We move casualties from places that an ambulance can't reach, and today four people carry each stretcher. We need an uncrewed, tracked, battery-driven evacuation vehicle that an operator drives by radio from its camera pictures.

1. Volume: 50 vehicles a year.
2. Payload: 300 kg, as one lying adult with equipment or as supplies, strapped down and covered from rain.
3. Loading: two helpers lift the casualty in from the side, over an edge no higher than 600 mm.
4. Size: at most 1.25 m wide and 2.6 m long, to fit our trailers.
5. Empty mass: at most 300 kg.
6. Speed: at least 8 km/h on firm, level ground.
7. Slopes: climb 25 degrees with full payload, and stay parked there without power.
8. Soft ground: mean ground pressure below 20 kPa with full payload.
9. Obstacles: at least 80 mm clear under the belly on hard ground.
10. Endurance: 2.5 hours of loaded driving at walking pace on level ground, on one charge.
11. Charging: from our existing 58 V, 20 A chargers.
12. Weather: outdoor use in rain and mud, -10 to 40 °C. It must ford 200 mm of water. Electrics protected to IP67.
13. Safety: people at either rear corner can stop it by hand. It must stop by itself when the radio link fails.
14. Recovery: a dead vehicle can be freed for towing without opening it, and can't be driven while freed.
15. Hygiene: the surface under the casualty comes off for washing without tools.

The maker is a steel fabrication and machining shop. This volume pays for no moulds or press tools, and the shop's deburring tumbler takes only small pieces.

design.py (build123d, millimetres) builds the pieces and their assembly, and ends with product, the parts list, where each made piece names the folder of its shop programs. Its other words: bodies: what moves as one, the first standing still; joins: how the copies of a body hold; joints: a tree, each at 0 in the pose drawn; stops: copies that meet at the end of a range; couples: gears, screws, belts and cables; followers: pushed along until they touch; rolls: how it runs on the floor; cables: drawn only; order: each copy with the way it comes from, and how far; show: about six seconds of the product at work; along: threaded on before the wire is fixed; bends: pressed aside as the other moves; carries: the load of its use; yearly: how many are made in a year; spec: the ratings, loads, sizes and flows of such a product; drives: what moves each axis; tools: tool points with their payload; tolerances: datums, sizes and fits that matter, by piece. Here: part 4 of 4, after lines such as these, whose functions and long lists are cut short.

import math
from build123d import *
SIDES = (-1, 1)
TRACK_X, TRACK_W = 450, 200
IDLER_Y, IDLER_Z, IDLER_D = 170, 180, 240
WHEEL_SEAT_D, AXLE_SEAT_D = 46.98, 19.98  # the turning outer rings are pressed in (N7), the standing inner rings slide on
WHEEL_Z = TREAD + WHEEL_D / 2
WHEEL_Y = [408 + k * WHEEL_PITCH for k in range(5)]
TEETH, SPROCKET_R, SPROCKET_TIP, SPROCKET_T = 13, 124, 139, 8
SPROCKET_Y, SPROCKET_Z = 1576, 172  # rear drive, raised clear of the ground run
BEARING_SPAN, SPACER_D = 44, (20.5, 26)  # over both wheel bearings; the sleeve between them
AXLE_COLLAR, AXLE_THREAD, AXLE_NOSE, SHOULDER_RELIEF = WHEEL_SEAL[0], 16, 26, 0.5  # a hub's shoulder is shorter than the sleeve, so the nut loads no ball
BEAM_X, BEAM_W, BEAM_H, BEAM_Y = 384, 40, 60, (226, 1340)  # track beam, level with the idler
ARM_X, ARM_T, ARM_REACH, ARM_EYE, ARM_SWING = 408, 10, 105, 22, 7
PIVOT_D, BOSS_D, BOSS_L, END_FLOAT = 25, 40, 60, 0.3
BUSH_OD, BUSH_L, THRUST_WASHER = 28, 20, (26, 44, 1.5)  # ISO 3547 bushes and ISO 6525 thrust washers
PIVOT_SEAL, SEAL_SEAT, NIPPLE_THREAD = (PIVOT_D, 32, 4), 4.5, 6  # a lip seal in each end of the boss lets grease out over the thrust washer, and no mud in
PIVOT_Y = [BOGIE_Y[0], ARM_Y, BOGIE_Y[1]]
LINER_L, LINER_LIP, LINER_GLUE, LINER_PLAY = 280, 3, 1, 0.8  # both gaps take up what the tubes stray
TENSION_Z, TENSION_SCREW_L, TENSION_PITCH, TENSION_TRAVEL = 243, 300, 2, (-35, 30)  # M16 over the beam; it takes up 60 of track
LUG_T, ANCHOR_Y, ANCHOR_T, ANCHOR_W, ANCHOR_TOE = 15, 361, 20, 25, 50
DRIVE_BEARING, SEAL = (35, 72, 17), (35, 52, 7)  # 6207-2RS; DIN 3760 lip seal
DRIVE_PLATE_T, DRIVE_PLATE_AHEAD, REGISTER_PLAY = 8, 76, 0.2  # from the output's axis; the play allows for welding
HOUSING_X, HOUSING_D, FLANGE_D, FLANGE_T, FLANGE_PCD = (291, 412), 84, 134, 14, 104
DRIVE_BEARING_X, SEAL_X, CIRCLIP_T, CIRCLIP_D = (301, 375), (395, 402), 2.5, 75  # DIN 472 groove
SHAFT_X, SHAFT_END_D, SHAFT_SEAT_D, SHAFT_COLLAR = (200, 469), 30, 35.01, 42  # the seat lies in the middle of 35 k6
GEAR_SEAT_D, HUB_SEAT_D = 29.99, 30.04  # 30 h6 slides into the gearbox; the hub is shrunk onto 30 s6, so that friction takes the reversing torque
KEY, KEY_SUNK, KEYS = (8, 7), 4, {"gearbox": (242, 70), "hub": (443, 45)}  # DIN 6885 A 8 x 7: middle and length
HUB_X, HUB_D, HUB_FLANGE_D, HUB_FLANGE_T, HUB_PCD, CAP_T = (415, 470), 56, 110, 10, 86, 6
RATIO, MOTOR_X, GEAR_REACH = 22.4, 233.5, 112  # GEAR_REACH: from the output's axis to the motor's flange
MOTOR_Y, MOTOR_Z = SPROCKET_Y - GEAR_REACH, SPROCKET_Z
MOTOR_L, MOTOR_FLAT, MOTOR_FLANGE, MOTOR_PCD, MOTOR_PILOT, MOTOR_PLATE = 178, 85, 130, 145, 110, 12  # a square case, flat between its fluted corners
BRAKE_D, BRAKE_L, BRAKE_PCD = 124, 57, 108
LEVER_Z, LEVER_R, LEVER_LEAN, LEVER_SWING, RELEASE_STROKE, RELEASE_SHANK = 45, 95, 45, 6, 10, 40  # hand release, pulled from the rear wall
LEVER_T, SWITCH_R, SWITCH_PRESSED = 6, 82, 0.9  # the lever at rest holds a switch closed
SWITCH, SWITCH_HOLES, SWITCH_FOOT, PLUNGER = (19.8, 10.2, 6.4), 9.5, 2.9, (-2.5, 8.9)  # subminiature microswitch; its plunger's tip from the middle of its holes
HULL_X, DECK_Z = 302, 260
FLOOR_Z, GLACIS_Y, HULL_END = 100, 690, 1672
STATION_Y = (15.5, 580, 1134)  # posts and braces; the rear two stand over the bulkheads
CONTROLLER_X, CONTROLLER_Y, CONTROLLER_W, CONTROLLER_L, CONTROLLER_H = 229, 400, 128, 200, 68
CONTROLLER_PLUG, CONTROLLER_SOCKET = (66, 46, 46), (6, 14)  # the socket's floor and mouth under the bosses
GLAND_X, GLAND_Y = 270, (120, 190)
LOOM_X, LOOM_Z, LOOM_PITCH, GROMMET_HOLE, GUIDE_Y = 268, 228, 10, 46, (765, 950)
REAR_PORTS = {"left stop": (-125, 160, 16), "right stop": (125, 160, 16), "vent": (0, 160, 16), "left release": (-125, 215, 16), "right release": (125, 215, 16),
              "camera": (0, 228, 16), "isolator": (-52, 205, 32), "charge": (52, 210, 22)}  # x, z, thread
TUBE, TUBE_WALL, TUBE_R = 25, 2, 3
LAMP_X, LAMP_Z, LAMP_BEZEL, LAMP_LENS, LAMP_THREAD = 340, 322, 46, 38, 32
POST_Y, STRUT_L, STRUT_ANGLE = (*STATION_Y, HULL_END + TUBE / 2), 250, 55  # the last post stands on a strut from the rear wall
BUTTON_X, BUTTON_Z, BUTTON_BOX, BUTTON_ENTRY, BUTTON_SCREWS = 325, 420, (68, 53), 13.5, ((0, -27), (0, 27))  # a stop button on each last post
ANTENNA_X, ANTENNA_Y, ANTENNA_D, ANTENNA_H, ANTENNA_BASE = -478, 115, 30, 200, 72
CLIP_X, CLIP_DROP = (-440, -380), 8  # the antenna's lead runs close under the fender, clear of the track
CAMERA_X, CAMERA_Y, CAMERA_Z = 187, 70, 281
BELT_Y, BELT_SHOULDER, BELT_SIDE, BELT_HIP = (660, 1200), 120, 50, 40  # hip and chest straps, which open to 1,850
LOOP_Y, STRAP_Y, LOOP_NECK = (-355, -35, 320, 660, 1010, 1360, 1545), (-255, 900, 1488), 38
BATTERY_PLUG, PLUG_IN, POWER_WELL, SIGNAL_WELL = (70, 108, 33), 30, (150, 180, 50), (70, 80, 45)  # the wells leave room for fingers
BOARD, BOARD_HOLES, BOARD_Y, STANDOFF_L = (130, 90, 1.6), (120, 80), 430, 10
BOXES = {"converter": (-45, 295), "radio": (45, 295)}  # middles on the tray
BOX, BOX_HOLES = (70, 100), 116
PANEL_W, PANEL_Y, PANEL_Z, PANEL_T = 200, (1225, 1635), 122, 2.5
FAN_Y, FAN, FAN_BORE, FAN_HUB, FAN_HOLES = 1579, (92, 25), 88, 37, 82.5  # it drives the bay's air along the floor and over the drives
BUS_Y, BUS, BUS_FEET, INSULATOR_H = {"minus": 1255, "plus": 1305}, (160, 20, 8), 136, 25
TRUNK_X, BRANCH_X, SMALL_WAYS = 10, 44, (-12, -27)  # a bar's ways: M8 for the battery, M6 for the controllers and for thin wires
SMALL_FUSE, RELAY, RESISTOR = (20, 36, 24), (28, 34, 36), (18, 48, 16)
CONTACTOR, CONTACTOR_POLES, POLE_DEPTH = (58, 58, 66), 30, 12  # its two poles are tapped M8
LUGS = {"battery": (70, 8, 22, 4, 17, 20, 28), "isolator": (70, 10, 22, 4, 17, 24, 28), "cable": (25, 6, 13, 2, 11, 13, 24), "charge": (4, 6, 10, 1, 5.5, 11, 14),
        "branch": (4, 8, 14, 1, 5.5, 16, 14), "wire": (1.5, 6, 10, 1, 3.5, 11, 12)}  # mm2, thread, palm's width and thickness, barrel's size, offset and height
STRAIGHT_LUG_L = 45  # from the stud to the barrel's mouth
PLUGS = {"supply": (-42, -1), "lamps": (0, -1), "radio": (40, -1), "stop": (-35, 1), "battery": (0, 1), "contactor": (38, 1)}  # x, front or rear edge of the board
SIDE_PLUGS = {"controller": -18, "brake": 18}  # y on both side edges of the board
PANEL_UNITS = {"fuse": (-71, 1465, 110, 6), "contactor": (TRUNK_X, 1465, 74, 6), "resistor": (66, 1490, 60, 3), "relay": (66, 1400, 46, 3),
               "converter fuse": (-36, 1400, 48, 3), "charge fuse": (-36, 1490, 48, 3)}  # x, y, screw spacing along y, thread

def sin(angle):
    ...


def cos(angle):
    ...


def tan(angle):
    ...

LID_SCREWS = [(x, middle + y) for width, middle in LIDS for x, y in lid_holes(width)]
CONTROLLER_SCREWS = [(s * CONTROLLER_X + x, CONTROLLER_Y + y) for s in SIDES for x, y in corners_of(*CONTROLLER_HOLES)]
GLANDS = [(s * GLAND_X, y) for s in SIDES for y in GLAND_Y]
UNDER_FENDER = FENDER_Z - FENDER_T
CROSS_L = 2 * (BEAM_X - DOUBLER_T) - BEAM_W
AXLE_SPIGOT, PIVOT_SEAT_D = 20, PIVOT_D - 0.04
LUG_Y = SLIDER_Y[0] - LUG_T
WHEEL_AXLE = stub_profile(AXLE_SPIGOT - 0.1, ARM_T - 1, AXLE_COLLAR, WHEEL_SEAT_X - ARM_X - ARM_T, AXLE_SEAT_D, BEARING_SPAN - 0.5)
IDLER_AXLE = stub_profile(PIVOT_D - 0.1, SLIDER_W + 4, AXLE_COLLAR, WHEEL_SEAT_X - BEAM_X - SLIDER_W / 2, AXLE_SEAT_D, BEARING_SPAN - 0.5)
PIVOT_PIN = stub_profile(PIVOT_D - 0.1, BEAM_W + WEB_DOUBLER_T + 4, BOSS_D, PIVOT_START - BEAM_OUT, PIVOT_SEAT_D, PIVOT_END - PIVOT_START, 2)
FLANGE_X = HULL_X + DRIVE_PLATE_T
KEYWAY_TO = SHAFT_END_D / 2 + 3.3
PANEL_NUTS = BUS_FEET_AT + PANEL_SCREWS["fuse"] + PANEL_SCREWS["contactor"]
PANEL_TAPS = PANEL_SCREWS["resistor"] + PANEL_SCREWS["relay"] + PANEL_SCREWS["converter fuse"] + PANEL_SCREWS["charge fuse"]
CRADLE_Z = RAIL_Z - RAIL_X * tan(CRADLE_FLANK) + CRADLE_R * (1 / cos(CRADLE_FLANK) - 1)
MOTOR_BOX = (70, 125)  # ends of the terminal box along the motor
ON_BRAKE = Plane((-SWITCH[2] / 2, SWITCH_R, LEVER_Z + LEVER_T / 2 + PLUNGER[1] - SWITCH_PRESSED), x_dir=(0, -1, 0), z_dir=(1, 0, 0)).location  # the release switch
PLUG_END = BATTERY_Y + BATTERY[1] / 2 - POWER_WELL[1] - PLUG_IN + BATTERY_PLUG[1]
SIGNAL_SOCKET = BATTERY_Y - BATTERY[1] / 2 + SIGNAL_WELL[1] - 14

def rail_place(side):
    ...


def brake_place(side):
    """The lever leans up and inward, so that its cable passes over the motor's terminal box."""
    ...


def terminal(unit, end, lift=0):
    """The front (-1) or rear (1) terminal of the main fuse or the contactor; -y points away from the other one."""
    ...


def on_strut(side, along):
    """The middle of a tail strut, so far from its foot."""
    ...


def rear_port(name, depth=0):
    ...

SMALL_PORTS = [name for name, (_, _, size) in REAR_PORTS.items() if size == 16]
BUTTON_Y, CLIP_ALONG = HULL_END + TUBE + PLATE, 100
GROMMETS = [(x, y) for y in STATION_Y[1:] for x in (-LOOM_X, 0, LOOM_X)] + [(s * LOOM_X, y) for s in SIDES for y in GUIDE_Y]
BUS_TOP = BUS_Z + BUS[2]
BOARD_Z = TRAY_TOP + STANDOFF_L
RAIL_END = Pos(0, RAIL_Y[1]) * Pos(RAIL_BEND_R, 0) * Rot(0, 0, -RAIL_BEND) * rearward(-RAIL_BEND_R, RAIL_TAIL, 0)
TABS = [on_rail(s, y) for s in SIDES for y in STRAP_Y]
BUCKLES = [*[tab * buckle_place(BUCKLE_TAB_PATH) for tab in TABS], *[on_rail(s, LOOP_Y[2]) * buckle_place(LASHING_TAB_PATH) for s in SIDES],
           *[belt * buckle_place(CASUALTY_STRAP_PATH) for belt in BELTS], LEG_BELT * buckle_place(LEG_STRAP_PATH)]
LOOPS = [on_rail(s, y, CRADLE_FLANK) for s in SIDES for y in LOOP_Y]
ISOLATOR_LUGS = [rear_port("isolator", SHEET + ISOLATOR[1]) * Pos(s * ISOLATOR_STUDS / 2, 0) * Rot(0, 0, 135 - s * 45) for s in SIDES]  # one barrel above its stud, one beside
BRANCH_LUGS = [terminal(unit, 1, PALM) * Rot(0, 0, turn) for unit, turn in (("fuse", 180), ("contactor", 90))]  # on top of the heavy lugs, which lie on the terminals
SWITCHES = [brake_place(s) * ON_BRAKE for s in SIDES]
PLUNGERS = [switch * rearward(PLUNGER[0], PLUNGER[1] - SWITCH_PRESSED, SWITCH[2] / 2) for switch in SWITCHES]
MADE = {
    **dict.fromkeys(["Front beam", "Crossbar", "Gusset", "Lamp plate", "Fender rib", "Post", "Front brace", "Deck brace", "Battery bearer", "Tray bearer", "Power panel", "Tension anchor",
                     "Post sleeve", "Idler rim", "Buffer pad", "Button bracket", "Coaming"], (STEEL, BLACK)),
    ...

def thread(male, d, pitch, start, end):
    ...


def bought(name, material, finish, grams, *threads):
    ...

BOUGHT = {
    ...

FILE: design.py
    "Middle panel nut": bought("panel nut M22 x 1.5", "brass", "nickel", 12, thread(False, 22, 1.5, 0, 6)),
    "Large panel nut": bought("panel nut M32 x 1.5", "brass", "nickel", 22, thread(False, 32, 1.5, 0, 6)),
    "Tube plug": bought("ribbed tube plug for 33.7 x 2.3 tube", "TPE", "black plastic", 4),
    "Strap buckle": bought("cam buckle for 50 mm webbing", "zinc", "#d8d2d4 paint", 55),
    "Loop buckle": bought("aluminium cam buckle for 50 mm webbing, 5 kN", "aluminium", "#2a2830 paint", 30),
    "Cover buckle": bought("cam buckle for 25 mm webbing", "zinc", "#4a4652 paint", 25),
    "Cover": bought("plain hemmed tarpaulin 0.9 x 2.1 m, coated polyester 450 g/m2", "fabric", "#6a6472 fabric", 920),
    "Supply bundle": {**bought("bundle of sleeping bags and blankets", "foam", "#4c4f3c fabric", 6000), "prop": True},
}
pieces = {name: {"folder": name.lower().replace(" ", "_"), "material": material, "finish": finish} for name, (material, finish) in MADE.items()}
pieces |= BOUGHT

# ---------------------------------------------------------------- bodies, joins and joints

UP, DOWN, FRONT, REAR = [0, 0, 1], [0, 0, -1], [0, -1, 0], [0, 1, 0]
TENSION_TURNS = [360 * end / TENSION_PITCH for end in TENSION_TRAVEL]
NUT_OFF = 360 * (LUG_Y - 3 + TENSION_SCREW_L - ANCHOR_Y - ANCHOR_T) / TENSION_PITCH
bodies, joins, joints, stops, couples, followers, drives, bends = {"frame": []}, [], [], [], [], [], [], []


def copies(name, first, count=1):
    return [f"{name}-{first + k}" for k in range(count)]


def join(kind, piece, *others):
    joins.extend([piece, other, kind] for other in others)


def hinge(name, on, x, y, z, **more):
    joints.append({"name": name, "type": "hinge", "on": on, "moves": name, "at": [x, y, z], "axis": [1, 0, 0], **more})


def put(names, way, travel):
    return {"put": [names] if isinstance(names, str) else names, "from": way, "travel": travel}


def laid(names, how):
    return {"put": [names] if isinstance(names, str) else names, "in_place": how}


def group(name, first, *steps):
    return {"group": name, "steps": [{"put": [first] if isinstance(first, str) else first}, *steps]}


def wheel_group(number, out, wheel, *steps):
    """Bearings, spacer and seal go into a wheel on the bench: the inner bearing to the shoulder, the outer one to the spacer."""
    inner, outer, back = copies("Wheel bearing inner", 2 * number - 1, 2), copies("Wheel bearing outer", 2 * number - 1, 2), [-out[0], 0, 0]
    join("press", wheel[0], *outer, f"Wheel seal-{number}", f"Hub cap-{number}")
    return group(f"wheel {number}", wheel, *steps, put([inner[0], outer[0]], back, 30), put(f"Bearing spacer-{number}", out, 50), put([inner[1], outer[1]], out, 30), put(f"Wheel seal-{number}", back, 20))


def in_hub(number):
    return [*copies("Wheel bearing outer", 2 * number - 1, 2), f"Wheel seal-{number}", f"Hub cap-{number}"]


def on_axle(number):
    return [*copies("Wheel bearing inner", 2 * number - 1, 2), f"Bearing spacer-{number}", f"Axle washer-{number}", f"Axle nut-{number}"]


def wheel_steps(number, out):
    return [put(f"@wheel {number}", out, 80), put(f"Axle washer-{number}", out, 30), put(f"Axle nut-{number}", out, 30), put(f"Hub cap-{number}", out, 30)]


# The hull's seams and the frame's joints are MIG welds, the long seams laid in short back-steps in a jig; weld nuts and cable clips are projection-welded, and studs are shot on.
join("weld", "Hull bottom-1", "Front beam-1", "Deck-1", "Front bulkhead-1", "Rear bulkhead-1", "Power panel-1", "Drain boss-1", *copies("Tail strut", 1, 2))
join("weld", "Deck-1", "Front beam-1", "Front bulkhead-1", "Rear bulkhead-1", "Camera bracket-1", *copies("Deck brace", 1, 4), *copies("Coaming", 1, 2))
join("weld", "Power panel-1", *copies("Weld nut", 5, len(PANEL_NUTS)))
join("weld", "Left fender-1", *copies("Cable clip", 1, len(CLIP_X)))
join("weld", "Front bulkhead-1", "Crossmember-2")
join("weld", "Crossmember-3", "Rear bulkhead-1", *copies("Crossmember knee", 1, 2))
join("weld", "Centre upright-1", "Front beam-1", "Crossbar-1")
join("crimp", "Deck-1", *copies("Rivet nut", 1, len(LID_SCREWS + CONTROLLER_SCREWS)))
join("crimp", "Crossbar-1", f"Rivet nut-{len(LID_SCREWS + CONTROLLER_SCREWS) + 1}")
join("sew", "Cradle-1", *copies("Rail loop", 1, len(LOOPS)), *copies("Loop tab", 1, len(LOOPS)), *copies("Casualty strap", 1, len(BELT_Y)), "Leg strap-1")
join("sew", "Cover-1", "Nose strap-1", "Cover tab-1", *copies("Cover strap", 1, len(TABS)), *copies("Buckle tab", 1, len(TABS)))
BELT_BUCKLES = copies("Strap buckle", len(BUCKLES) - len(BELT_Y), len(BELT_Y) + 1)
for sleeve, screw in zip(copies("Battery sleeve", 1, 4), copies("Clamp screw, thread lock", 1, 4)):
    join("press", sleeve, screw)
join("rests", "Supply bundle-1", "Cradle-1")
join("press", "Battery plug-1", "Battery-1")  # each plug is held by its contacts and its own latch, and pulled by hand
join("glue", "Antenna rod-1", "Antenna base-1")  # the antenna is sold with its rod bonded in

welding = [{"put": ["Hull bottom-1"]}, put("Hull side-1", [-1, 0, 0], 30), put("Hull side-2", [1, 0, 0], 30), put(copies("Crossmember", 1, 3), [1, 0, 0], CROSS_L),
           group("panel", "Power panel-1", put(copies("Weld nut", 5, len(PANEL_NUTS)), DOWN, 35)), put("@panel", UP, 180),
           *[step for k in (1, 2) for step in (group(f"bearer {k}", f"Battery bearer-{k}", put(copies("Weld nut", 2 * k - 1, 2), DOWN, 10)), put(f"@bearer {k}", UP, 180))],
           put(["Front bulkhead-1", "Rear bulkhead-1", *copies("Loom guide", 1, 2 * len(GUIDE_Y))], UP, 180), put(copies("Tray bearer", 1, 2), UP, 80), put("Drain boss-1", DOWN, 10),
           put("Front beam-1", FRONT, 50), put("Deck-1", UP, 30), put(["Camera bracket-1", *copies("Gusset", 1, 2), *copies("Coaming", 1, 2)], UP, 50),
           put("Crossbar-1", UP, 40), put(["Centre upright-1", *copies("Lamp plate", 1, 2)], FRONT, 30)]
driveline, running_gear, rails = [], [], []

for k, (s, hand) in enumerate(zip(SIDES, ("left", "right"))):
    n, out, back = k + 1, [s, 0, 0], [-s, 0, 0]
    fender_copy, beam, track = f"{hand.title()} fender-1", f"Track beam-{n}", f"Track-{n}"
    ribs, pins, doublers, web_doublers = (copies(name, 3 * k + 1, 3) for name in ("Fender rib", "Pivot pin", "Beam doubler", "Web doubler"))
    posts, sleeves, lugs, rail_bolts, rail_nuts = (copies(name, len(POST_Y) * k + 1, len(POST_Y)) for name in ("Post", "Post sleeve", "Rail lug", "Rail bolt", "Rail nut"))
    braces = [f"Front brace-{n}", *copies("Deck brace", 2 * k + 1, 2), f"Tail strut-{n}"]
    join("weld", f"Hull side-{n}", "Hull bottom-1", "Deck-1", "Front beam-1", "Front bulkhead-1", "Rear bulkhead-1", f"Drive plate-{n}", *copies("Crossmember", 1, 3), *copies("Battery bearer", 1, 2), *ribs,
         *copies("Loom guide", 2 * k + 1, 2), f"Crossmember knee-{n}", *copies("Weld stud", 4 * k + 1, 4))
    join("weld", doublers[-1], f"Crossmember knee-{n}")
    join("glue", f"Hull side-{n}", f"Heat pad-{n}")
    join("glue", f"Motor controller-{n}", f"Controller gasket-{n}")
    join("weld", f"Battery bearer-{n}", *copies("Weld nut", 2 * k + 1, 2))
    join("glue", f"Battery bearer-{n}", f"Battery pad-{n}", f"Battery end pad-{n}")
    join("press", f"Controller plug-{n}", f"Motor controller-{n}")
    join("weld", f"Tray bearer-{n}", "Crossmember-1", "Front bulkhead-1")
    join("weld", beam, *doublers, *web_doublers, *pins, f"Tension anchor-{n}")
    for web_doubler, pin in zip(web_doublers, pins):
        join("weld", web_doubler, pin)
    join("glue", beam, f"Slider liner-{n}")
    for doubler, crossmember in zip(doublers, copies("Crossmember", 1, 3)):
        join("weld", doubler, crossmember)
    join("weld", f"Gusset-{n}", "Front beam-1", "Crossbar-1")
    join("weld", f"Lamp plate-{n}", "Front beam-1", "Crossbar-1")
    join("weld", fender_copy, f"Lamp plate-{n}", *ribs, *posts[:-1])
    join("weld", posts[-1], f"Button bracket-{n}")
    join("weld", braces[-1], f"Cable clip-{len(CLIP_X) + n}")
    join("weld", braces[0], "Crossbar-1")
    join("weld", f"Rail-{n}", *lugs)
    join("press", f"Rail-{n}", *copies("Tube plug", 2 * k + 1, 2))
    for post, brace, sleeve in zip(posts, braces, sleeves):
        join("weld", post, brace, sleeve)
    join("sew", f"Lashing tab-{n}", f"Rail loop-{len(LOOP_Y) * k + 3}")
    welding += [put([f"Drive plate-{n}", *copies("Weld stud", 4 * k + 1, 4)], out, 30), put(doublers, out, 20), put(f"Crossmember knee-{n}", FRONT, 20),
                group(f"{hand} beam", beam, put(pins, out, 60), put(web_doublers, back, 20)), put(f"@{hand} beam", out, 60),
                put(f"Tension anchor-{n}", UP, 40), put(ribs, out, 30), put(fender_copy, UP, 60),
                put(braces[-1], REAR, 30), put(posts, UP, 30), put(sleeves, out, 30), put(braces[:-1], FRONT, 40), put([f"Button bracket-{n}", f"Cable clip-{len(CLIP_X) + n}"], REAR, 20)]

    # Track drive: motor, brake and gearbox inside the hull; shaft, housing and sprocket outside
    sprocket, rotor = f"{hand} sprocket", f"{hand} rotor"
    inner, outer, seals = (copies(name, 2 * k + 1, 2) for name in ("Drive bearing inner", "Drive bearing outer", "Shaft seal"))
    sprocket_bolts, keys = copies("Sprocket bolt, thread lock", 4 * k + 1, 4), [f"Gearbox key-{n}", f"Key-{n}"]
    bodies[sprocket] = [f"Output shaft-{n}", f"Sprocket hub-{n}", f"Sprocket-{n}", f"End cap-{n}", f"End bolt, thread lock-{n}", f"Gearbox output-{n}", *inner, *keys, *sprocket_bolts]
    bodies[rotor] = [f"Motor rotor-{n}", f"Gearbox input-{n}", f"Brake disc-{n}"]
    hinge(sprocket, "frame", s * TRACK_X, SPROCKET_Y, SPROCKET_Z)
    hinge(rotor, "frame", s * MOTOR_X, MOTOR_Y, MOTOR_Z, axis=REAR)
    couples.append({"follows": rotor, "drive": sprocket, "ratio": s * RATIO, "between": [f"Gearbox input-{n}", f"Gearbox output-{n}"], "unit": True})
    drives.append({"joint": sprocket, "by": [f"Motor stator-{n}", f"Motor rotor-{n}"], "rated": 190, "peak": 270, "speed": 1284, "brake": True})
    join("press", f"Output shaft-{n}", *inner, f"Sprocket hub-{n}")
    join("press", f"Bearing housing-{n}", *seals)
    driveline += [
        put(f"Heat pad-{n}", back, 20), {"put": [f"Heat sink-{n}"], "path": [[s * 14, 0, 0], [0, 20, 0], [s * 80, 0, 0]]}, put(copies("Heat sink nut", 4 * k + 1, 4), out, 50),
        group(f"{hand} drive set", [f"{hand.title()} gearbox case-1", f"Gearbox input-{n}", f"Gearbox output-{n}"], put([f"Motor stator-{n}", f"Motor rotor-{n}"], FRONT, 60),
              put(copies("Motor screw, thread lock", 4 * k + 1, 4), FRONT, 30), put([f"Brake body-{n}", f"Brake disc-{n}", f"Brake lever-{n}"], FRONT, 50), put(copies("Brake screw, thread lock", 4 * k + 1, 4), FRONT, 80),
              *[put(parts, list(SWITCHES[k].z_axis.direction), 15) for parts in ([f"Release switch-{n}", f"Switch plunger-{n}"], copies("Switch screw, thread lock", 2 * k + 1, 2))]),
        {"put": [f"@{hand} drive set"], "path": [[-s * 40, 0, 0], [0, -15, 0], [0, 0, 190]]},
        group(f"{hand} shaft", f"Output shaft-{n}", put([inner[0], outer[0]], back, 140), put([inner[1], outer[1]], out, 100), put(keys[0], REAR, 20)),
        group(f"{hand} housing", f"Bearing housing-{n}", put(seals[1], back, 130), put(seals[0], back, 130), put(f"@{hand} shaft", back, 190), put(f"Circlip-{n}", back, 130), put(f"Housing O-ring-{n}", back, 140)),
        put(f"@{hand} housing", out, 140), put(copies("Bonded seal", 4 * k + 1, 4), out, 20), put(copies("Housing screw, thread lock", 4 * k + 1, 4), out, 50),
        put(keys[1], REAR, 20), put(f"Sprocket hub-{n}", out, 70), put(f"End cap-{n}", out, 20), put(f"End bolt, thread lock-{n}", out, 40)]  # the hub goes on at 220 C, and is cooled at once to spare the seals

    handle, lever, yoke = f"{hand} release handle", f"{hand} brake lever", brake_place(s) * Pos(0, 0, LEVER_Z)
    bodies[handle], bodies[lever] = [f"Release handle-{n}"], [f"Brake lever-{n}"]
    joints.append({"name": handle, "type": "slide", "on": "frame", "moves": handle, "at": list(rear_port(f"{hand} release").position), "axis": REAR, "range": [0, RELEASE_STROKE],
                   "holds_by": [f"Release handle-{n}", f"Release sleeve-{n}"]})
    hinge(lever, "frame", *yoke.position, axis=list(-yoke.x_axis.direction))
    couples.append({"follows": lever, "drive": handle, "ratio": LEVER_SWING / RELEASE_STROKE, "cable": True})
    plunger = f"{hand} switch plunger"  # it springs out, and the switch opens, in the first tenth of the lever's swing
    bodies[plunger] = [f"Switch plunger-{n}"]
    joints.append({"name": plunger, "type": "slide", "on": "frame", "moves": plunger, "at": list(PLUNGERS[k].position), "axis": REAR, "range": [0, SWITCH_PRESSED]})
    followers.append({"joint": plunger, "between": [f"Switch plunger-{n}", f"Brake lever-{n}"], "toward": 1})

    # Two bogies and the middle arm, each on its rubber buffers and between two steel stops
    for p, (name, plate, stations, swing) in enumerate((("front bogie", f"Bogie plate-{2 * k + 1}", (1, 2), -ARM_SWING), ("middle arm", f"Arm plate-{n}", (3,), 0),
                                                        ("rear bogie", f"Bogie plate-{2 * k + 2}", (4, 5), -ARM_SWING))):
        arm, number, numbers = f"{hand} {name}", 3 * k + p + 1, [5 * k + station for station in stations]
        boss, nipple = f"Pivot boss-{number}", f"Grease nipple-{number}"
        bushes, rings, thrust, tabs = (copies(piece, 2 * number - 1, 2) for piece in ("Pivot bush", "Pivot seal", "Thrust washer", "Bump stop"))
        axles, pads, buffers = ([f"{piece}-{w}" for w in numbers] for piece in ("Wheel axle", "Buffer pad", "Rubber buffer"))
        bodies[arm] = [plate, boss, nipple, *bushes, *rings, *tabs, *axles, *pads, *buffers, *[copy for w in numbers for copy in on_axle(w)]]
        hinge(arm, "frame", s * (ARM_X + BOSS_L / 2), PIVOT_Y[p], IDLER_Z, range=[swing, ARM_SWING], holds_by="load")  # the ground moves it against its preloaded buffers
        stops += [{"joint": arm, "at": at, "between": [tab, beam]} for at, tab in zip((swing, ARM_SWING), tabs)]
        join("weld", plate, boss, *axles, *pads, *tabs)
        for pad, tab in zip(pads[::-1], tabs[::-1]):
            join("weld", pad, tab)
        join("press", boss, *bushes, *rings)
        bends.extend([buffer, beam] for buffer in buffers)
        for station, w in zip(stations, numbers):
            wheel, roller = f"{hand} wheel {station}", [f"Road wheel-{w}", f"Wheel tyre-{w}"]
            bodies[wheel] = [*roller, *in_hub(w)]
            hinge(wheel, arm, s * TRACK_X, WHEEL_Y[station - 1], WHEEL_Z)
            couples.append({"follows": wheel, "drive": sprocket, "between": [f"Wheel tyre-{w}", f"Sprocket-{n}"], "belt": track})
            running_gear.append(wheel_group(w, out, roller))
        running_gear += [group(arm, plate, put([boss, *axles], out, 70), put(pads, back, 30), put(tabs, back, 50), put(bushes[0], back, 30), put(bushes[1], out, 30),
                               put(rings[0], back, 10), put(rings[1], out, 10), put(nipple, [0, sin(45), cos(45)], 20), put(buffers, UP, 20)),
                         put(thrust[0], out, 100), put(f"@{arm}", out, 140), put(thrust[1], out, 30), put(f"Pivot washer-{number}", out, 30), put(f"Pivot nut-{number}", out, 30),
                         *[step for w in numbers for step in wheel_steps(w, out)]]

    # Idler on its slider, pushed forward by the tension screw through the recoil spring.
    slider, idler, screw, lock, w = f"{hand} tensioner", f"{hand} idler", f"{hand} tension screw", f"{hand} lock nut", 10 + n
    seats, jam_nuts = copies("Spring seat", 2 * k + 1, 2), copies("Jam nut", 2 * k + 1, 2)
    bodies[slider] = [f"Slider-{n}", f"Slider lug-{n}", f"Idler axle-{n}", f"Tension washer-{n}", f"Recoil spring-{n}", *seats, *on_axle(w)]
    bodies[idler] = [f"Idler hub-{n}", f"Idler disc-{n}", f"Idler rim-{n}", f"Idler tyre-{n}", *in_hub(w)]
    bodies[screw], bodies[lock] = [f"Tension screw-{n}", *jam_nuts], [f"Tension lock nut-{n}"]
    joints.append({"name": slider, "type": "slide", "on": "frame", "moves": slider, "at": [s * BEAM_X, BEAM_Y[0], IDLER_Z], "axis": FRONT, "range": list(TENSION_TRAVEL)})  # forward, it draws a stretched track out
    hinge(screw, "frame", s * BEAM_X, ANCHOR_Y, TENSION_Z, type="screw", axis=FRONT, pitch=TENSION_PITCH, range=TENSION_TURNS, after={lock: TENSION_TURNS[1]})
    hinge(lock, screw, s * BEAM_X, ANCHOR_Y + ANCHOR_T, TENSION_Z, type="screw", axis=REAR, pitch=TENSION_PITCH, range=[0, NUT_OFF], comes_out=True)
    hinge(idler, slider, s * TRACK_X, IDLER_Y, IDLER_Z)
    followers.append({"joint": slider, "between": [seats[1], jam_nuts[0]], "toward": -1})  # the track's pull keeps it against the screw's nuts
    couples.append({"follows": idler, "drive": sprocket, "between": [f"Idler tyre-{n}", f"Sprocket-{n}"], "belt": track})
    join("weld", f"Slider-{n}", f"Slider lug-{n}", f"Idler axle-{n}")
    join("weld", f"Idler disc-{n}", f"Idler hub-{n}", f"Idler rim-{n}")
    join("glue", f"Idler tyre-{n}", f"Idler rim-{n}")
    # With the idler backed off and the sprocket not yet on its hub, the endless track passes over the wheels with 110 to spare.
    # The sprocket is then hooked into the slack loop, swung in onto its register and bolted; the track comes off the same way.
    running_gear += [
        wheel_group(w, out, [f"Idler hub-{n}"], put(f"Idler disc-{n}", out, 40), put(f"Idler rim-{n}", out, 60), put(f"Idler tyre-{n}", out, 60)),
        group(slider, f"Slider-{n}", put(f"Slider lug-{n}", FRONT, 20), put(f"Idler axle-{n}", out, 50), put(f"Tension washer-{n}", FRONT, 20), put(f"Tension screw-{n}", FRONT, TENSION_SCREW_L + 10),
              *[put(copy, REAR, TENSION_SCREW_L) for copy in (seats[0], f"Recoil spring-{n}", seats[1], *jam_nuts)]),
        put(f"Slider liner-{n}", FRONT, LINER_L + 5), put(f"@{slider}", FRONT, LINER_L), put(f"Tension lock nut-{n}", REAR, 60), *wheel_steps(w, out),
        laid(track, "threaded"), put(f"Sprocket-{n}", out, 40), put(sprocket_bolts, out, 30)]
    rails += [group(f"{hand} rail", f"Rail-{n}", put(lugs, DOWN, 20), put(f"Tube plug-{2 * k + 1}", FRONT, 20),
                    put(f"Tube plug-{2 * k + 2}", list((rail_place(s) * RAIL_END).z_axis.direction), 20)),
              put(f"@{hand} rail", UP, 110), put(rail_bolts, out, 50), put(rail_nuts, back, 11.5)]

LID_COUNT = len(LID_SCREWS)
order = [
    *welding, put(copies("Cable clip", 1, len(CLIP_X)), DOWN, 15), put(copies("Rivet nut", 1, len(LID_SCREWS + CONTROLLER_SCREWS) + 1), UP, 20),
    put(copies("Grommet", 1, 3), REAR, 20), put(copies("Grommet", 4, len(GROMMETS) - 3), FRONT, 20),
    put(copies("Cable gland", 1, 4), UP, 15), *[{"put": [f"Small panel nut-{k + 1}"], "path": [[0, 0, -16], [math.copysign(170, -x), 0, 0], [0, 0, 40]]} for k, (x, y) in enumerate(GLANDS)],
    put(["Antenna base-1", "Antenna rod-1"], UP, 20), put("Small panel nut-6", DOWN, 14),
    put("Camera-1", FRONT, 24), put("Small panel nut-5", REAR, 35), put(["Lamp-1", "Lamp lens-1"], FRONT, 40), put(["Lamp-2", "Lamp lens-2"], FRONT, 40), put(copies("Large panel nut", 1, 2), REAR, 35),
    *driveline, *running_gear,
    put("Drain plug-1", DOWN, 20), put(["Charge socket-1", "Camera-2", "Vent-1", *copies("Cable gland", len(GLANDS) + 1, 2)], REAR, 60),
    *[put([f"Release sleeve-{n}", f"Release handle-{n}"], REAR, 60) for n in (1, 2)],
    *[{"put": [nut], "path": [[0, -50, 0], [0, 0, 170]]} for nut in (*copies("Small panel nut", 7, len(SMALL_PORTS)), "Middle panel nut-1")],
    *[put([f"Stop button-{n}", f"Stop button head-{n}"], REAR, 30) for n in (1, 2)], put(copies("Button screw, thread lock", 1, 4), FRONT, 20),
    put(["Fan frame-1", "Fan rotor-1"], UP, 160), put(copies("Fan screw, thread lock", 1, 4), UP, 160),
    group("isolator", "Isolator-1", put(copies("Isolator lug", 1, 2), FRONT, 30), put(copies("Isolator lug nut", 1, 2), FRONT, 30)),
    {"put": ["@isolator"], "path": [[0, -75, 0], [0, 0, 130]]}, put("Large panel nut-3", REAR, 40),
    put(["Main fuse-1", "Contactor-1", "Precharge resistor-1", "Precharge relay-1", "Converter fuse-1", "Charge fuse-1", *copies("Insulator", 1, 4)], UP, 160), put(copies("Bus bar", 1, 2), UP, 130),
    put([*copies("Panel screw, thread lock", 1, len(PANEL_NUTS)), *copies("Holder screw, thread lock", 1, len(PANEL_TAPS))], UP, 160),
    put([*copies("Battery lug", 1, 4), *copies("Contactor lug", 1, 2), *copies("Cable lug", 1, 4), "Charge lug-1", *copies("Wire lug", 1, 2)], UP, 120),
    put(copies("Branch lug", 1, 2), UP, 120), put([*copies("Lug screw, thread lock", 1, 7), *copies("Battery lug screw, thread lock", 1, 4), *copies("Terminal nut", 1, 2)], UP, 160),
    # Each controller is plugged in above the deck, and then lowered with its leads through the coaming
    *[step for n, s in enumerate(SIDES, 1) for step in (group(f"controller {n}", f"Motor controller-{n}", put([f"Controller gasket-{n}", f"Controller plug-{n}"], DOWN, 30)),
                                                       {"put": [f"@controller {n}"], "path": [[0, 0, 5], [-3 * s, 0, 0], [0, 0, 60]]})],
    put(copies("Controller screw, thread lock", 1, 8), UP, 35),
    group("control tray", "Control tray-1", put([*copies("Standoff", 1, 4), "Converter-1", "Radio-1"], UP, 20), put("Control board-1", UP, 20), put([*copies("Board screw, thread lock", 1, 4), *copies("Tray screw, thread lock", 5, 4)], UP, 20)),
    put(copies("Tray mount", 1, 4), UP, 80), put("@control tray", UP, 60), put(copies("Tray screw, thread lock", 1, 4), UP, 60),
    put([*copies("Battery pad", 1, 2), *copies("Battery end pad", 1, 2)], UP, 160), put("Battery-1", UP, 150), {"put": ["Battery plug-1"], "path": [[0, PLUG_IN + 5, 0], [0, 0, 80]]},
    put(copies("Battery sleeve", 1, 4), UP, 150), put(copies("Battery clamp", 1, 2), UP, 30), put(copies("Clamp screw, thread lock", 1, 4), UP, 150),
    put(["Front gasket-1", *copies("Bay gasket", 1, 2)], UP, 10), put(["Front lid-1", *copies("Bay lid", 1, 2)], UP, 10), put(copies("Lid screw, thread lock", 1, LID_COUNT), UP, 20),
    # The cradle is sewn complete at the bench. Its loops are passed round the rails and buckled, so that it comes off for washing without a tool
    group("cradle", "Cradle-1", put(copies("Loop buckle", 1, len(LOOPS)), DOWN, 40), laid(copies("Loop tab", 1, len(LOOPS)), "threaded"), laid(copies("Rail loop", 1, len(LOOPS)), "threaded"),
          put([*copies("Strap buckle", len(TABS) + 1, 2), *BELT_BUCKLES], UP, 100), laid([*copies("Lashing tab", 1, 2), *copies("Casualty strap", 1, len(BELT_Y)), "Leg strap-1"], "threaded")),
    *rails, put("@cradle", UP, 260), put("Supply bundle-1", FRONT, 1900),
    put("Cover-1", UP, 360), put([*copies("Strap buckle", 1, len(TABS)), "Cover buckle-1"], UP, 40),
    laid([*copies("Buckle tab", 1, len(TABS)), "Cover tab-1"], "threaded"), laid(copies("Cover strap", 1, len(TABS)), "threaded"),
    laid("Nose strap-1", "threaded"), put("Strap washer-1", UP, 10), put("Strap screw, thread lock-1", UP, 22)]


# ---------------------------------------------------------------- cables

def lead(d, colour, *corners, ends=("frame", "frame")):
    """A cable along the frame through its corners, each rounded to a little over three diameters."""
    points = [Vector(corner) for corner in corners]
    ways = [(b - a).normalized() for a, b in zip(points, points[1:])]
    through = [(points[0], ways[0])]
    for corner, before, after in zip(points[1:], ways, ways[1:]):
        cut = 3.2 * d * tan(before.get_angle(after) / 2)
        through += [(corner - before * cut, before), (corner + after * cut, after)]
    through.append((points[-1], ways[-1]))
    on = [ends[0], *["frame"] * (len(through) - 2), ends[1]]
    return {"d": d, "finish": f"{colour} rubber", "through": [[body, [round(v, 1) for v in at], [round(v, 3) for v in way]] for body, (at, way) in zip(on, through)]}


def loom(side, lane, level):
    """From the front bulkhead past the battery, and round into the drive bay; lanes and levels are -1, 0 and 1."""
    x, z = side * (LOOM_X + lane * LOOM_PITCH), LOOM_Z + level * LOOM_PITCH
    return [(x, STATION_Y[1] - 30, z), (x, turn_y(lane), z)]


def turn_y(lane):
    return STATION_Y[2] + 52 + lane * 12


def from_controller(side, lane, level):
    x, y, z = side * (CONTROLLER_X + 14 + lane * LOOM_PITCH), CONTROLLER_Y + CONTROLLER_PLUG[1] / 2, LOOM_Z + level * LOOM_PITCH
    return [(x, y, z), (x, y + 25, z), *loom(side, lane, level)]


def onto_lug(kind, x, bar, z):
    return down_into(kind, Pos(x, BUS_Y[bar], BUS_TOP), z)


def mouth_of(kind, lug, reach=0):
    """So far in front of a right-angled lug's barrel."""
    *_, offset, height = LUGS[kind]
    return (lug * Pos(0, -offset, height + reach)).position


def down_into(kind, lug, z):
    mouth = mouth_of(kind, lug)
    return [(mouth.X, mouth.Y, z), mouth]


def into_contactor(end):
    return [(terminal("contactor", end) * Pos(0, -STRAIGHT_LUG_L - reach, LUGS["battery"][4] / 2 + 0.5)).position for reach in (18, 0)]


def over(start, end, z):
    """Up from one terminal, across at height z and down onto another."""
    return [start, (*tuple(start)[:2], z), (*tuple(end)[:2], z), end]


def plug(name, reach):
    x, edge = PLUGS[name]
    return [(x, BOARD_Y + edge * (BOARD[1] / 2 + step), PLUG_Z) for step in (-2, reach)]


def side_plug(side, name, reach):
    return [(side * (BOARD[0] / 2 + step), BOARD_Y + SIDE_PLUGS[name], PLUG_Z) for step in (-2, reach)]


def behind(port, depth, reach, dx=0):
    x, z, _ = REAR_PORTS[port]
    return [(x + dx, HULL_END - depth - step, z) for step in (reach, 0)]


def from_converter(core):
    """One of its two wires (-1 or 1), as far as the drive bay."""
    x, y, lane = -160 - 2 * core, CONVERTER[1] - 2 * core, 0.2 * core
    entry = loom(-1, lane, -1)[0]
    return [(CONVERTER[0] - BOX[0] / 2, y, LOOM_Z + 4), (x, y, LOOM_Z + 4), (x, 400, LOW), (x, 480 - 2 * core, LOW), (entry[0], entry[1] - 2 * core, LOW), (entry[0], turn_y(lane - 0.4), LOW), (-98 - 2 * core, turn_y(lane - 0.4), LOW)]


def from_rear_plug(side, name, x):
    """From the board's rear edge into the drive bay, where it passes under the other cables at x."""
    return [*plug(name, 50), (side * 140, BOARD_Y + BOARD[1] / 2 + 50, LOOM_Z), *loom(side, -1, 0), (side * 190, turn_y(-1), LOOM_Z), (side * 150, turn_y(-1), UNDER),
            (side * x, turn_y(-1), UNDER), (side * x, 1380, UNDER)]


def to_button(side):
    """Out of its gland, up the tail strut through the clip, and into the stop button's box."""
    x, z, _ = REAR_PORTS["left stop" if side < 0 else "right stop"]
    clear = (0, TUBE / 2 + CLIP_DROP, 0)
    return [(x, HULL_END - 50, z), (x, HULL_END + 42, z), on_strut(side, 20) + clear, on_strut(side, 150) + clear,
            *[(side * BUTTON_X, BUTTON_Y + BUTTON_ENTRY, BUTTON_Z - BUTTON_BOX[0] / 2 - drop) for drop in (40, 12)]]


def down_gland(side, k):
    return [(side * GLAND_X, GLAND_Y[k], z) for z in (DECK_Z + 55, PLUG_Z - 8 * k)]


# Rails and who hangs on them:
#   51.2 V, 300 A fuse, in 70 mm2 (196 A rated, 280 A peak): battery, 350 A plug, main fuse, isolator, contactor, plus bar; back by the minus bar.
#   From the bars, 25 mm2 to each controller (98 A rated, 140 A peak).
#   Each controller: three 25 mm2 phase leads and one Hall and thermistor lead to its motor; CAN and 24 V for its logic (0.1 A) from the control board; all in one plug.
#   51.2 V, 10 A fuse: from behind the isolator to the converter in 1.5 mm2, and back to the minus bar; and through the precharge relay and 47 ohm (1.1 A at first) to the plus bar.
#   Only the controllers' link capacitors (4 mF) hang on the bars while the contactor is open. The board closes the precharge relay, and the contactor once the controllers
#   report 95% of the battery's voltage, after 0.6 s; if they don't within 2 s, it lets the relay go.
#   51.2 V, 25 A fuse: charge socket, in 4 mm2, to the main fuse and the minus bar.
#   24 V, 6 A: the converter supplies the control board, and through it the radio (cameras on 12 V from the radio).
#   Control board outputs, 24 V: two lamps (0.2 A each) by two-core leads; two brakes (1.25 A each) by four-core leads, of which two go on to the release switch;
#   precharge relay, contactor coil (0.1 A each) and fan (0.12 A) by a five-core lead to the relay, from where two cores go on to each of the others.
#   Both stop buttons lie in series in the 24 V feed of the brakes, the contactor coil and the precharge relay, each by a two-core lead: pressing one leaves the bars dead and lets the brakes close.
#   Both release switches follow them in the feed of the contactor coil and the precharge relay: with a brake pulled open or a lead broken it can't be driven, and the board tells the driver why.
#   When the link fails, the controllers ramp down before the brakes close.
#   The motors brake into the battery, which is charged to 90% and heats its cells in frost; its management board reports over CAN the current that it takes,
#   and the control board keeps the speed downhill to that. Neither pole touches the hull.
PLUG_Z, LOW, UNDER = BOARD_Z + BOARD[2] + 3, LOOM_Z - LOOM_PITCH, LOOM_Z - 2 * LOOM_PITCH
MOTOR_ENTRY, BRAKE_FACE = MOTOR_Y - MOTOR_BOX[1], MOTOR_Y - MOTOR_L - BRAKE_L
(FUSE_X, _), (CONTACTOR_X, CONTACTOR_Y), (RESISTOR_X, RESISTOR_Y), (RELAY_X, RELAY_Y), (SMALL_X, SUPPLY_Y), (_, CHARGE_Y) = (unit[:2] for unit in PANEL_UNITS.values())
RELAY_TOP, RESISTOR_TOP, PHASE_X, HALL_X = PANEL_Z + RELAY[2], PANEL_Z + RESISTOR[2], MOTOR_X - 82, MOTOR_X - 98
FUSED = mouth_of("isolator", ISOLATOR_LUGS[0])
CONVERTER, RADIO = BOXES.values()
SMALL_TOP, CLIP_Z = PANEL_Z + SMALL_FUSE[2], UNDER_FENDER - CLIP_DROP
cables = []
for s, hand in zip(SIDES, ("left", "right")):
    for level, colour in zip((-1, 0, 1), ("blue", "green", "yellow")):
        z, end = LOOM_Z + level * LOOM_PITCH, MOTOR_Z + level * LOOM_PITCH
        cables.append(lead(9, colour, *from_controller(s, 1, level), (s * PHASE_X, turn_y(1), z), (s * PHASE_X, 1250 + 3 * level, z), (s * PHASE_X, 1322 + 3 * level, end), (s * PHASE_X, MOTOR_ENTRY, end)))
    top, (release_x, release_z, _), pull = LOOM_Z + LOOM_PITCH, REAR_PORTS[f"{hand} release"], (brake_place(s) * Pos(0, LEVER_R, LEVER_Z - 3)).position
    cables += [
        lead(5, "grey", *from_controller(s, 0, 1), (s * HALL_X, turn_y(0), top), (s * HALL_X, 1260, top), (s * HALL_X, 1322, MOTOR_Z + 18), (s * HALL_X, MOTOR_ENTRY, MOTOR_Z + 18)),
        lead(9, "black", *from_controller(s, -1, 1), (s * BRANCH_X, turn_y(-1), top), *onto_lug("cable", s * BRANCH_X, "minus", top)),
        lead(9, "red", *from_controller(s, 0, 0), (s * 85, turn_y(0), LOOM_Z), (s * 85, 1245, LOOM_Z), *onto_lug("cable", s * BRANCH_X, "plus", LOOM_Z)),
        lead(5, "black", (release_x, HULL_END - 34, release_z), (release_x, 1590, release_z), (pull.X, 1510, pull.Z), pull,
             ends=(f"{hand} release handle", f"{hand} brake lever")),  # its sheath ends at the brake, and only the wire goes on to the lever
        lead(5, "orange", *side_plug(s, "brake", 105), (s * 170, 490, UNDER), (s * (LOOM_X - LOOM_PITCH), 540, UNDER), (s * (LOOM_X - LOOM_PITCH), 570, LOW), loom(s, -1, -1)[1], (s * 232, turn_y(-1), UNDER), (s * 205, turn_y(-1), UNDER), (s * 205, BRAKE_FACE, UNDER)),
        lead(3, "orange", *[(brake_place(s) * Pos(0, r, z)).position for r, z in ((SWITCH_R, ON_BRAKE.position.Z + SWITCH_FOOT), (SWITCH_R, 72), (56, 72), (56, BRAKE_L))]),
        lead(5, "grey", *side_plug(s, "controller", CONTROLLER_X - CONTROLLER_PLUG[0] / 2 - BOARD[0] / 2)),
        lead(5, "black", (s * LAMP_X, 30, LAMP_Z), (s * LAMP_X, 65, LAMP_Z), *down_gland(s, 0), (s * 3.5, GLAND_Y[0], PLUG_Z), (s * 3.5, *plug("lamps", 0)[0][1:]))]
cables += [
    lead(14, "red", (-TRUNK_X, PLUG_END, LOOM_Z), (-TRUNK_X, 1285, LOOM_Z), (FUSE_X, 1350, LOOM_Z), *down_into("battery", terminal("fuse", -1), LOOM_Z)),
    lead(14, "black", (TRUNK_X, PLUG_END, LOOM_Z), *onto_lug("battery", TRUNK_X, "minus", LOOM_Z)),
    lead(14, "red", FUSED, *down_into("battery", terminal("fuse", 1), FUSED.Z)),
    lead(14, "red", *[mouth_of("isolator", ISOLATOR_LUGS[1], reach) for reach in (0, 18)], *into_contactor(1)),
    lead(14, "red", *into_contactor(-1)[::-1], (TRUNK_X, 1350, LOOM_Z), *onto_lug("battery", TRUNK_X, "plus", LOOM_Z)),
    lead(3, "red", *over((SMALL_X + 4, SUPPLY_Y - 12, SMALL_TOP), (RELAY_X, RELAY_Y - 12, RELAY_TOP), 172)),
    lead(3, "red", *over((RELAY_X, RELAY_Y + 12, RELAY_TOP), (RESISTOR_X, RESISTOR_Y - 18, RESISTOR_TOP), 172)),
    lead(3, "red", (RESISTOR_X, RESISTOR_Y + 18, RESISTOR_TOP), (RESISTOR_X, RESISTOR_Y + 18, 184), (52, 1480, 184), (52, 1345, 184), (SMALL_WAYS[0], 1330, 184), *onto_lug("wire", SMALL_WAYS[0], "plus", 184)),
    lead(5, "red", *behind("charge", 28, 34, -4)[::-1], (48, 1570, 170), (SMALL_X, 1545, 170), (SMALL_X, CHARGE_Y + 12, 170), (SMALL_X, CHARGE_Y + 12, SMALL_TOP)),
    lead(5, "red", *over((SMALL_X, CHARGE_Y - 12, SMALL_TOP), mouth_of("branch", BRANCH_LUGS[0]), 196)),
    lead(5, "black", *behind("charge", 28, 40, 4)[::-1], (85, 1520, 195), (85, 1272, 195), (16, 1272, 195), *onto_lug("charge", SMALL_WAYS[0], "minus", 195)),
    lead(5, "red", *over(mouth_of("branch", BRANCH_LUGS[1]), (SMALL_X, SUPPLY_Y + 12, SMALL_TOP), 232)),
    lead(3, "red", *from_converter(1), (-100, 1350, LOW), (SMALL_X - 4, 1360, 178), (SMALL_X - 4, SUPPLY_Y - 12, 178), (SMALL_X - 4, SUPPLY_Y - 12, SMALL_TOP)),
    lead(3, "black", *from_converter(-1), (-96, 1210, LOW), (-70, 1222, 190), (SMALL_WAYS[1], 1222, 190), *onto_lug("wire", SMALL_WAYS[1], "minus", 190)),
    lead(4, "yellow", *[(x, y, z - 2.1) for x, y, z in from_rear_plug(-1, "stop", 108)], (-108, 1480, UNDER - 2.1), *to_button(-1)),
    lead(4, "yellow", *[(x, y, z + 2.1) for x, y, z in from_rear_plug(-1, "stop", 108)], (-108, 1500, UNDER + 2.1), (-85, 1590, 170), (110, 1590, 170), *to_button(1)),
    lead(5, "orange", *from_rear_plug(1, "contactor", 102)[:-1], (102, RELAY_Y, UNDER), (102, RELAY_Y, 148), (RELAY_X + RELAY[0] / 2, RELAY_Y, 148)),
    lead(3, "orange", (RELAY_X - 8, RELAY_Y + RELAY[1] / 2, 146), (RELAY_X - 8, CONTACTOR_Y, 146), (CONTACTOR_X + CONTACTOR[0] / 2, CONTACTOR_Y, 146)),
    lead(3, "orange", (RELAY_X + RELAY[0] / 2, RELAY_Y + 8, 135), (92, RELAY_Y + 8, 135), (92, FAN_Y, 135), (FAN[0] / 2, FAN_Y, 135)),
    lead(5, "grey", (RADIO[0] + BOX[0] / 2, RADIO[1], LOOM_Z + 4), (160, RADIO[1], LOOM_Z + 4), (160, 400, LOW), (160, 480, LOW), *loom(1, 0, -1), (110, turn_y(0), LOW), (110, 1520, LOW), *behind("camera", 18, 65)),
    lead(5, "grey", *plug("battery", 50), (0, STATION_Y[1] - 15, LOOM_Z), (0, SIGNAL_SOCKET, LOOM_Z)),
    lead(5, "red", *plug("supply", BOARD_Y - BOARD[1] / 2 - CONVERTER[1] - BOX[1] / 2)),
    lead(5, "grey", *plug("radio", BOARD_Y - BOARD[1] / 2 - RADIO[1] - BOX[1] / 2)),
    lead(5, "black", (ANTENNA_X + 8, ANTENNA_Y, CLIP_Z), (-345, ANTENNA_Y, CLIP_Z), (-GLAND_X, GLAND_Y[1], DECK_Z + 40), down_gland(-1, 1)[1],
         (RADIO[0] - 20, GLAND_Y[1], PLUG_Z - 8), (RADIO[0] - 20, RADIO[1] - BOX[1] / 2, PLUG_Z - 8)),
    lead(5, "grey", (CAMERA_X, CAMERA_Y + 18, CAMERA_Z), (CAMERA_X, CAMERA_Y + 50, CAMERA_Z), (CAMERA_X + 30, GLAND_Y[1] - 20, DECK_Z + 55), *down_gland(1, 1), (RADIO[0] + 20, GLAND_Y[1], PLUG_Z - 8), (RADIO[0] + 20, RADIO[1] - BOX[1] / 2, PLUG_Z - 8)),
]


def fit(d, z, size, **more):
    return {"at": [0, d / 2, z], "size": size, **more}


def flanks(r, z):
    """Both sides of a keyway."""
    return [{"at": [r, s * KEY[0] / 2, z], "place": 0.02} for s in SIDES]


PIN_COLLAR, PIN_END = PIVOT_PIN[6][1], PIVOT_PIN[9][1]
DRIVE_ON, STEER = 720, 360
product = {
    "name": "Tracked casualty evacuation vehicle (outdoor mobile robot)",
    "yearly": 50,
    "pieces": pieces, "bodies": bodies, "joins": joins, "joints": joints, "stops": stops, "couples": couples, "followers": followers, "drives": drives, "bends": bends, "cables": cables, "order": order,

    "tolerances": {
        "Bearing housing": {"general": "ISO 2768-mK", "datums": [[0, FLANGE_D / 2 - 1.5, FLANGE_X], [0, HOUSING_D / 2 - 0.02, FLANGE_X - 5]],
                            "features": [fit(DRIVE_BEARING[1], DRIVE_BEARING_X[1] + 5, "H7", position=0.05, ra=1.6), fit(SEAL[1], SEAL_X[1], "H8"), fit(HOUSING_D - 0.04, FLANGE_X - 10, "js7")]},
        "Drive plate": {"general": "ISO 2768-mK", "features": [fit(HOUSING_D + REGISTER_PLAY, DRIVE_PLATE_T / 2, "H8")]},
        "Output shaft": {"general": "ISO 2768-mK", "features": [*[fit(SHAFT_SEAT_D, x + 5, "js6", ra=0.4) for x in DRIVE_BEARING_X],  # together, 35 k6
                                                                fit(GEAR_SEAT_D, KEYS["gearbox"][0], "js6", ra=0.8), fit(HUB_SEAT_D, KEYS["hub"][0], "js6", ra=0.8),
                                                                *[flank for x, _ in KEYS.values() for flank in flanks(SHAFT_END_D / 2 - 2.5, x)]]},
        "Sprocket hub": {"general": "ISO 2768-mK", "datums": [[0, HUB_D / 2 - 8, HUB_X[0]], [0, SHAFT_END_D / 2, KEYS["hub"][0]]],
                         "features": [fit(SHAFT_END_D, KEYS["hub"][0], "H7", ra=1.6), fit(HUB_D - 0.04, TRACK_X, "js7", position=0.05), *flanks(KEYWAY_TO - 1.5, KEYS["hub"][0])]},
        "Sprocket": {"general": "ISO 2768-mK", "features": [fit(HUB_D, SPROCKET_T / 2, "H7")]},
        "Pivot pin": {"general": "ISO 2768-mK", "datums": [[0, BOSS_D / 2 - 3, PIN_COLLAR]],
                      "features": [fit(PIVOT_SEAT_D, PIN_COLLAR + BOSS_L / 2, "js7", ra=0.8), {"at": [0, AXLE_THREAD / 2 + 2, PIN_END], "place": 0.05}]},
        "Pivot boss": {"general": "ISO 2768-mK", "datums": [[0, BOSS_D / 2 - 2, 0]],  # with the pin, an end float of 0.2 to 0.4
                       "features": [fit(BUSH_OD, BOSS_L / 4, "H7", ra=1.6), *[fit(PIVOT_SEAL[1], z, "H8") for z in (3, BOSS_L - 3)], {"at": [0, BOSS_D / 2 - 2, BOSS_L], "place": 0.05}]},
        **{name: {"general": "ISO 2768-mK", "features": [fit(AXLE_SEAT_D, collar + 7, "js7", ra=1.6), fit(AXLE_COLLAR, collar - 3, "h11", ra=0.8)]}
           for name, collar in (("Wheel axle", WHEEL_AXLE[6][1]), ("Idler axle", IDLER_AXLE[6][1]))},
        "Idler hub": {"general": "ISO 2768-mK", "features": [fit(WHEEL_SEAT_D, s * (BEARING_SPAN / 2 - 7), "JS7", ra=1.6) for s in SIDES]}},
    "tools": [{"on": "Cradle-1", "at": [0, 760, CRADLE_Z], "payload_kg": 300}],
    "carries": [{"on": ["Rail-1", "Rail-2"], "newtons": 3000}],
    "rolls": {"along": FRONT, "wheels": []},
    "show": [{"light": True, "seconds": 0.5}, {"move": {"roll": round(math.radians(DRIVE_ON) * SPROCKET_R), "left sprocket": DRIVE_ON, "right sprocket": DRIVE_ON}, "seconds": 3},
             {"move": {"left sprocket": DRIVE_ON + STEER, "right sprocket": DRIVE_ON - STEER}, "seconds": 2}],
    "spec": {"size": [1100, 2310, None], "grams": 225000, "volts": 51.2, "watts": 1200, "run_hours": 2.5, "ip": 67, "use": "vehicle, outdoor, wet", "celsius": [-10, 40]},
}
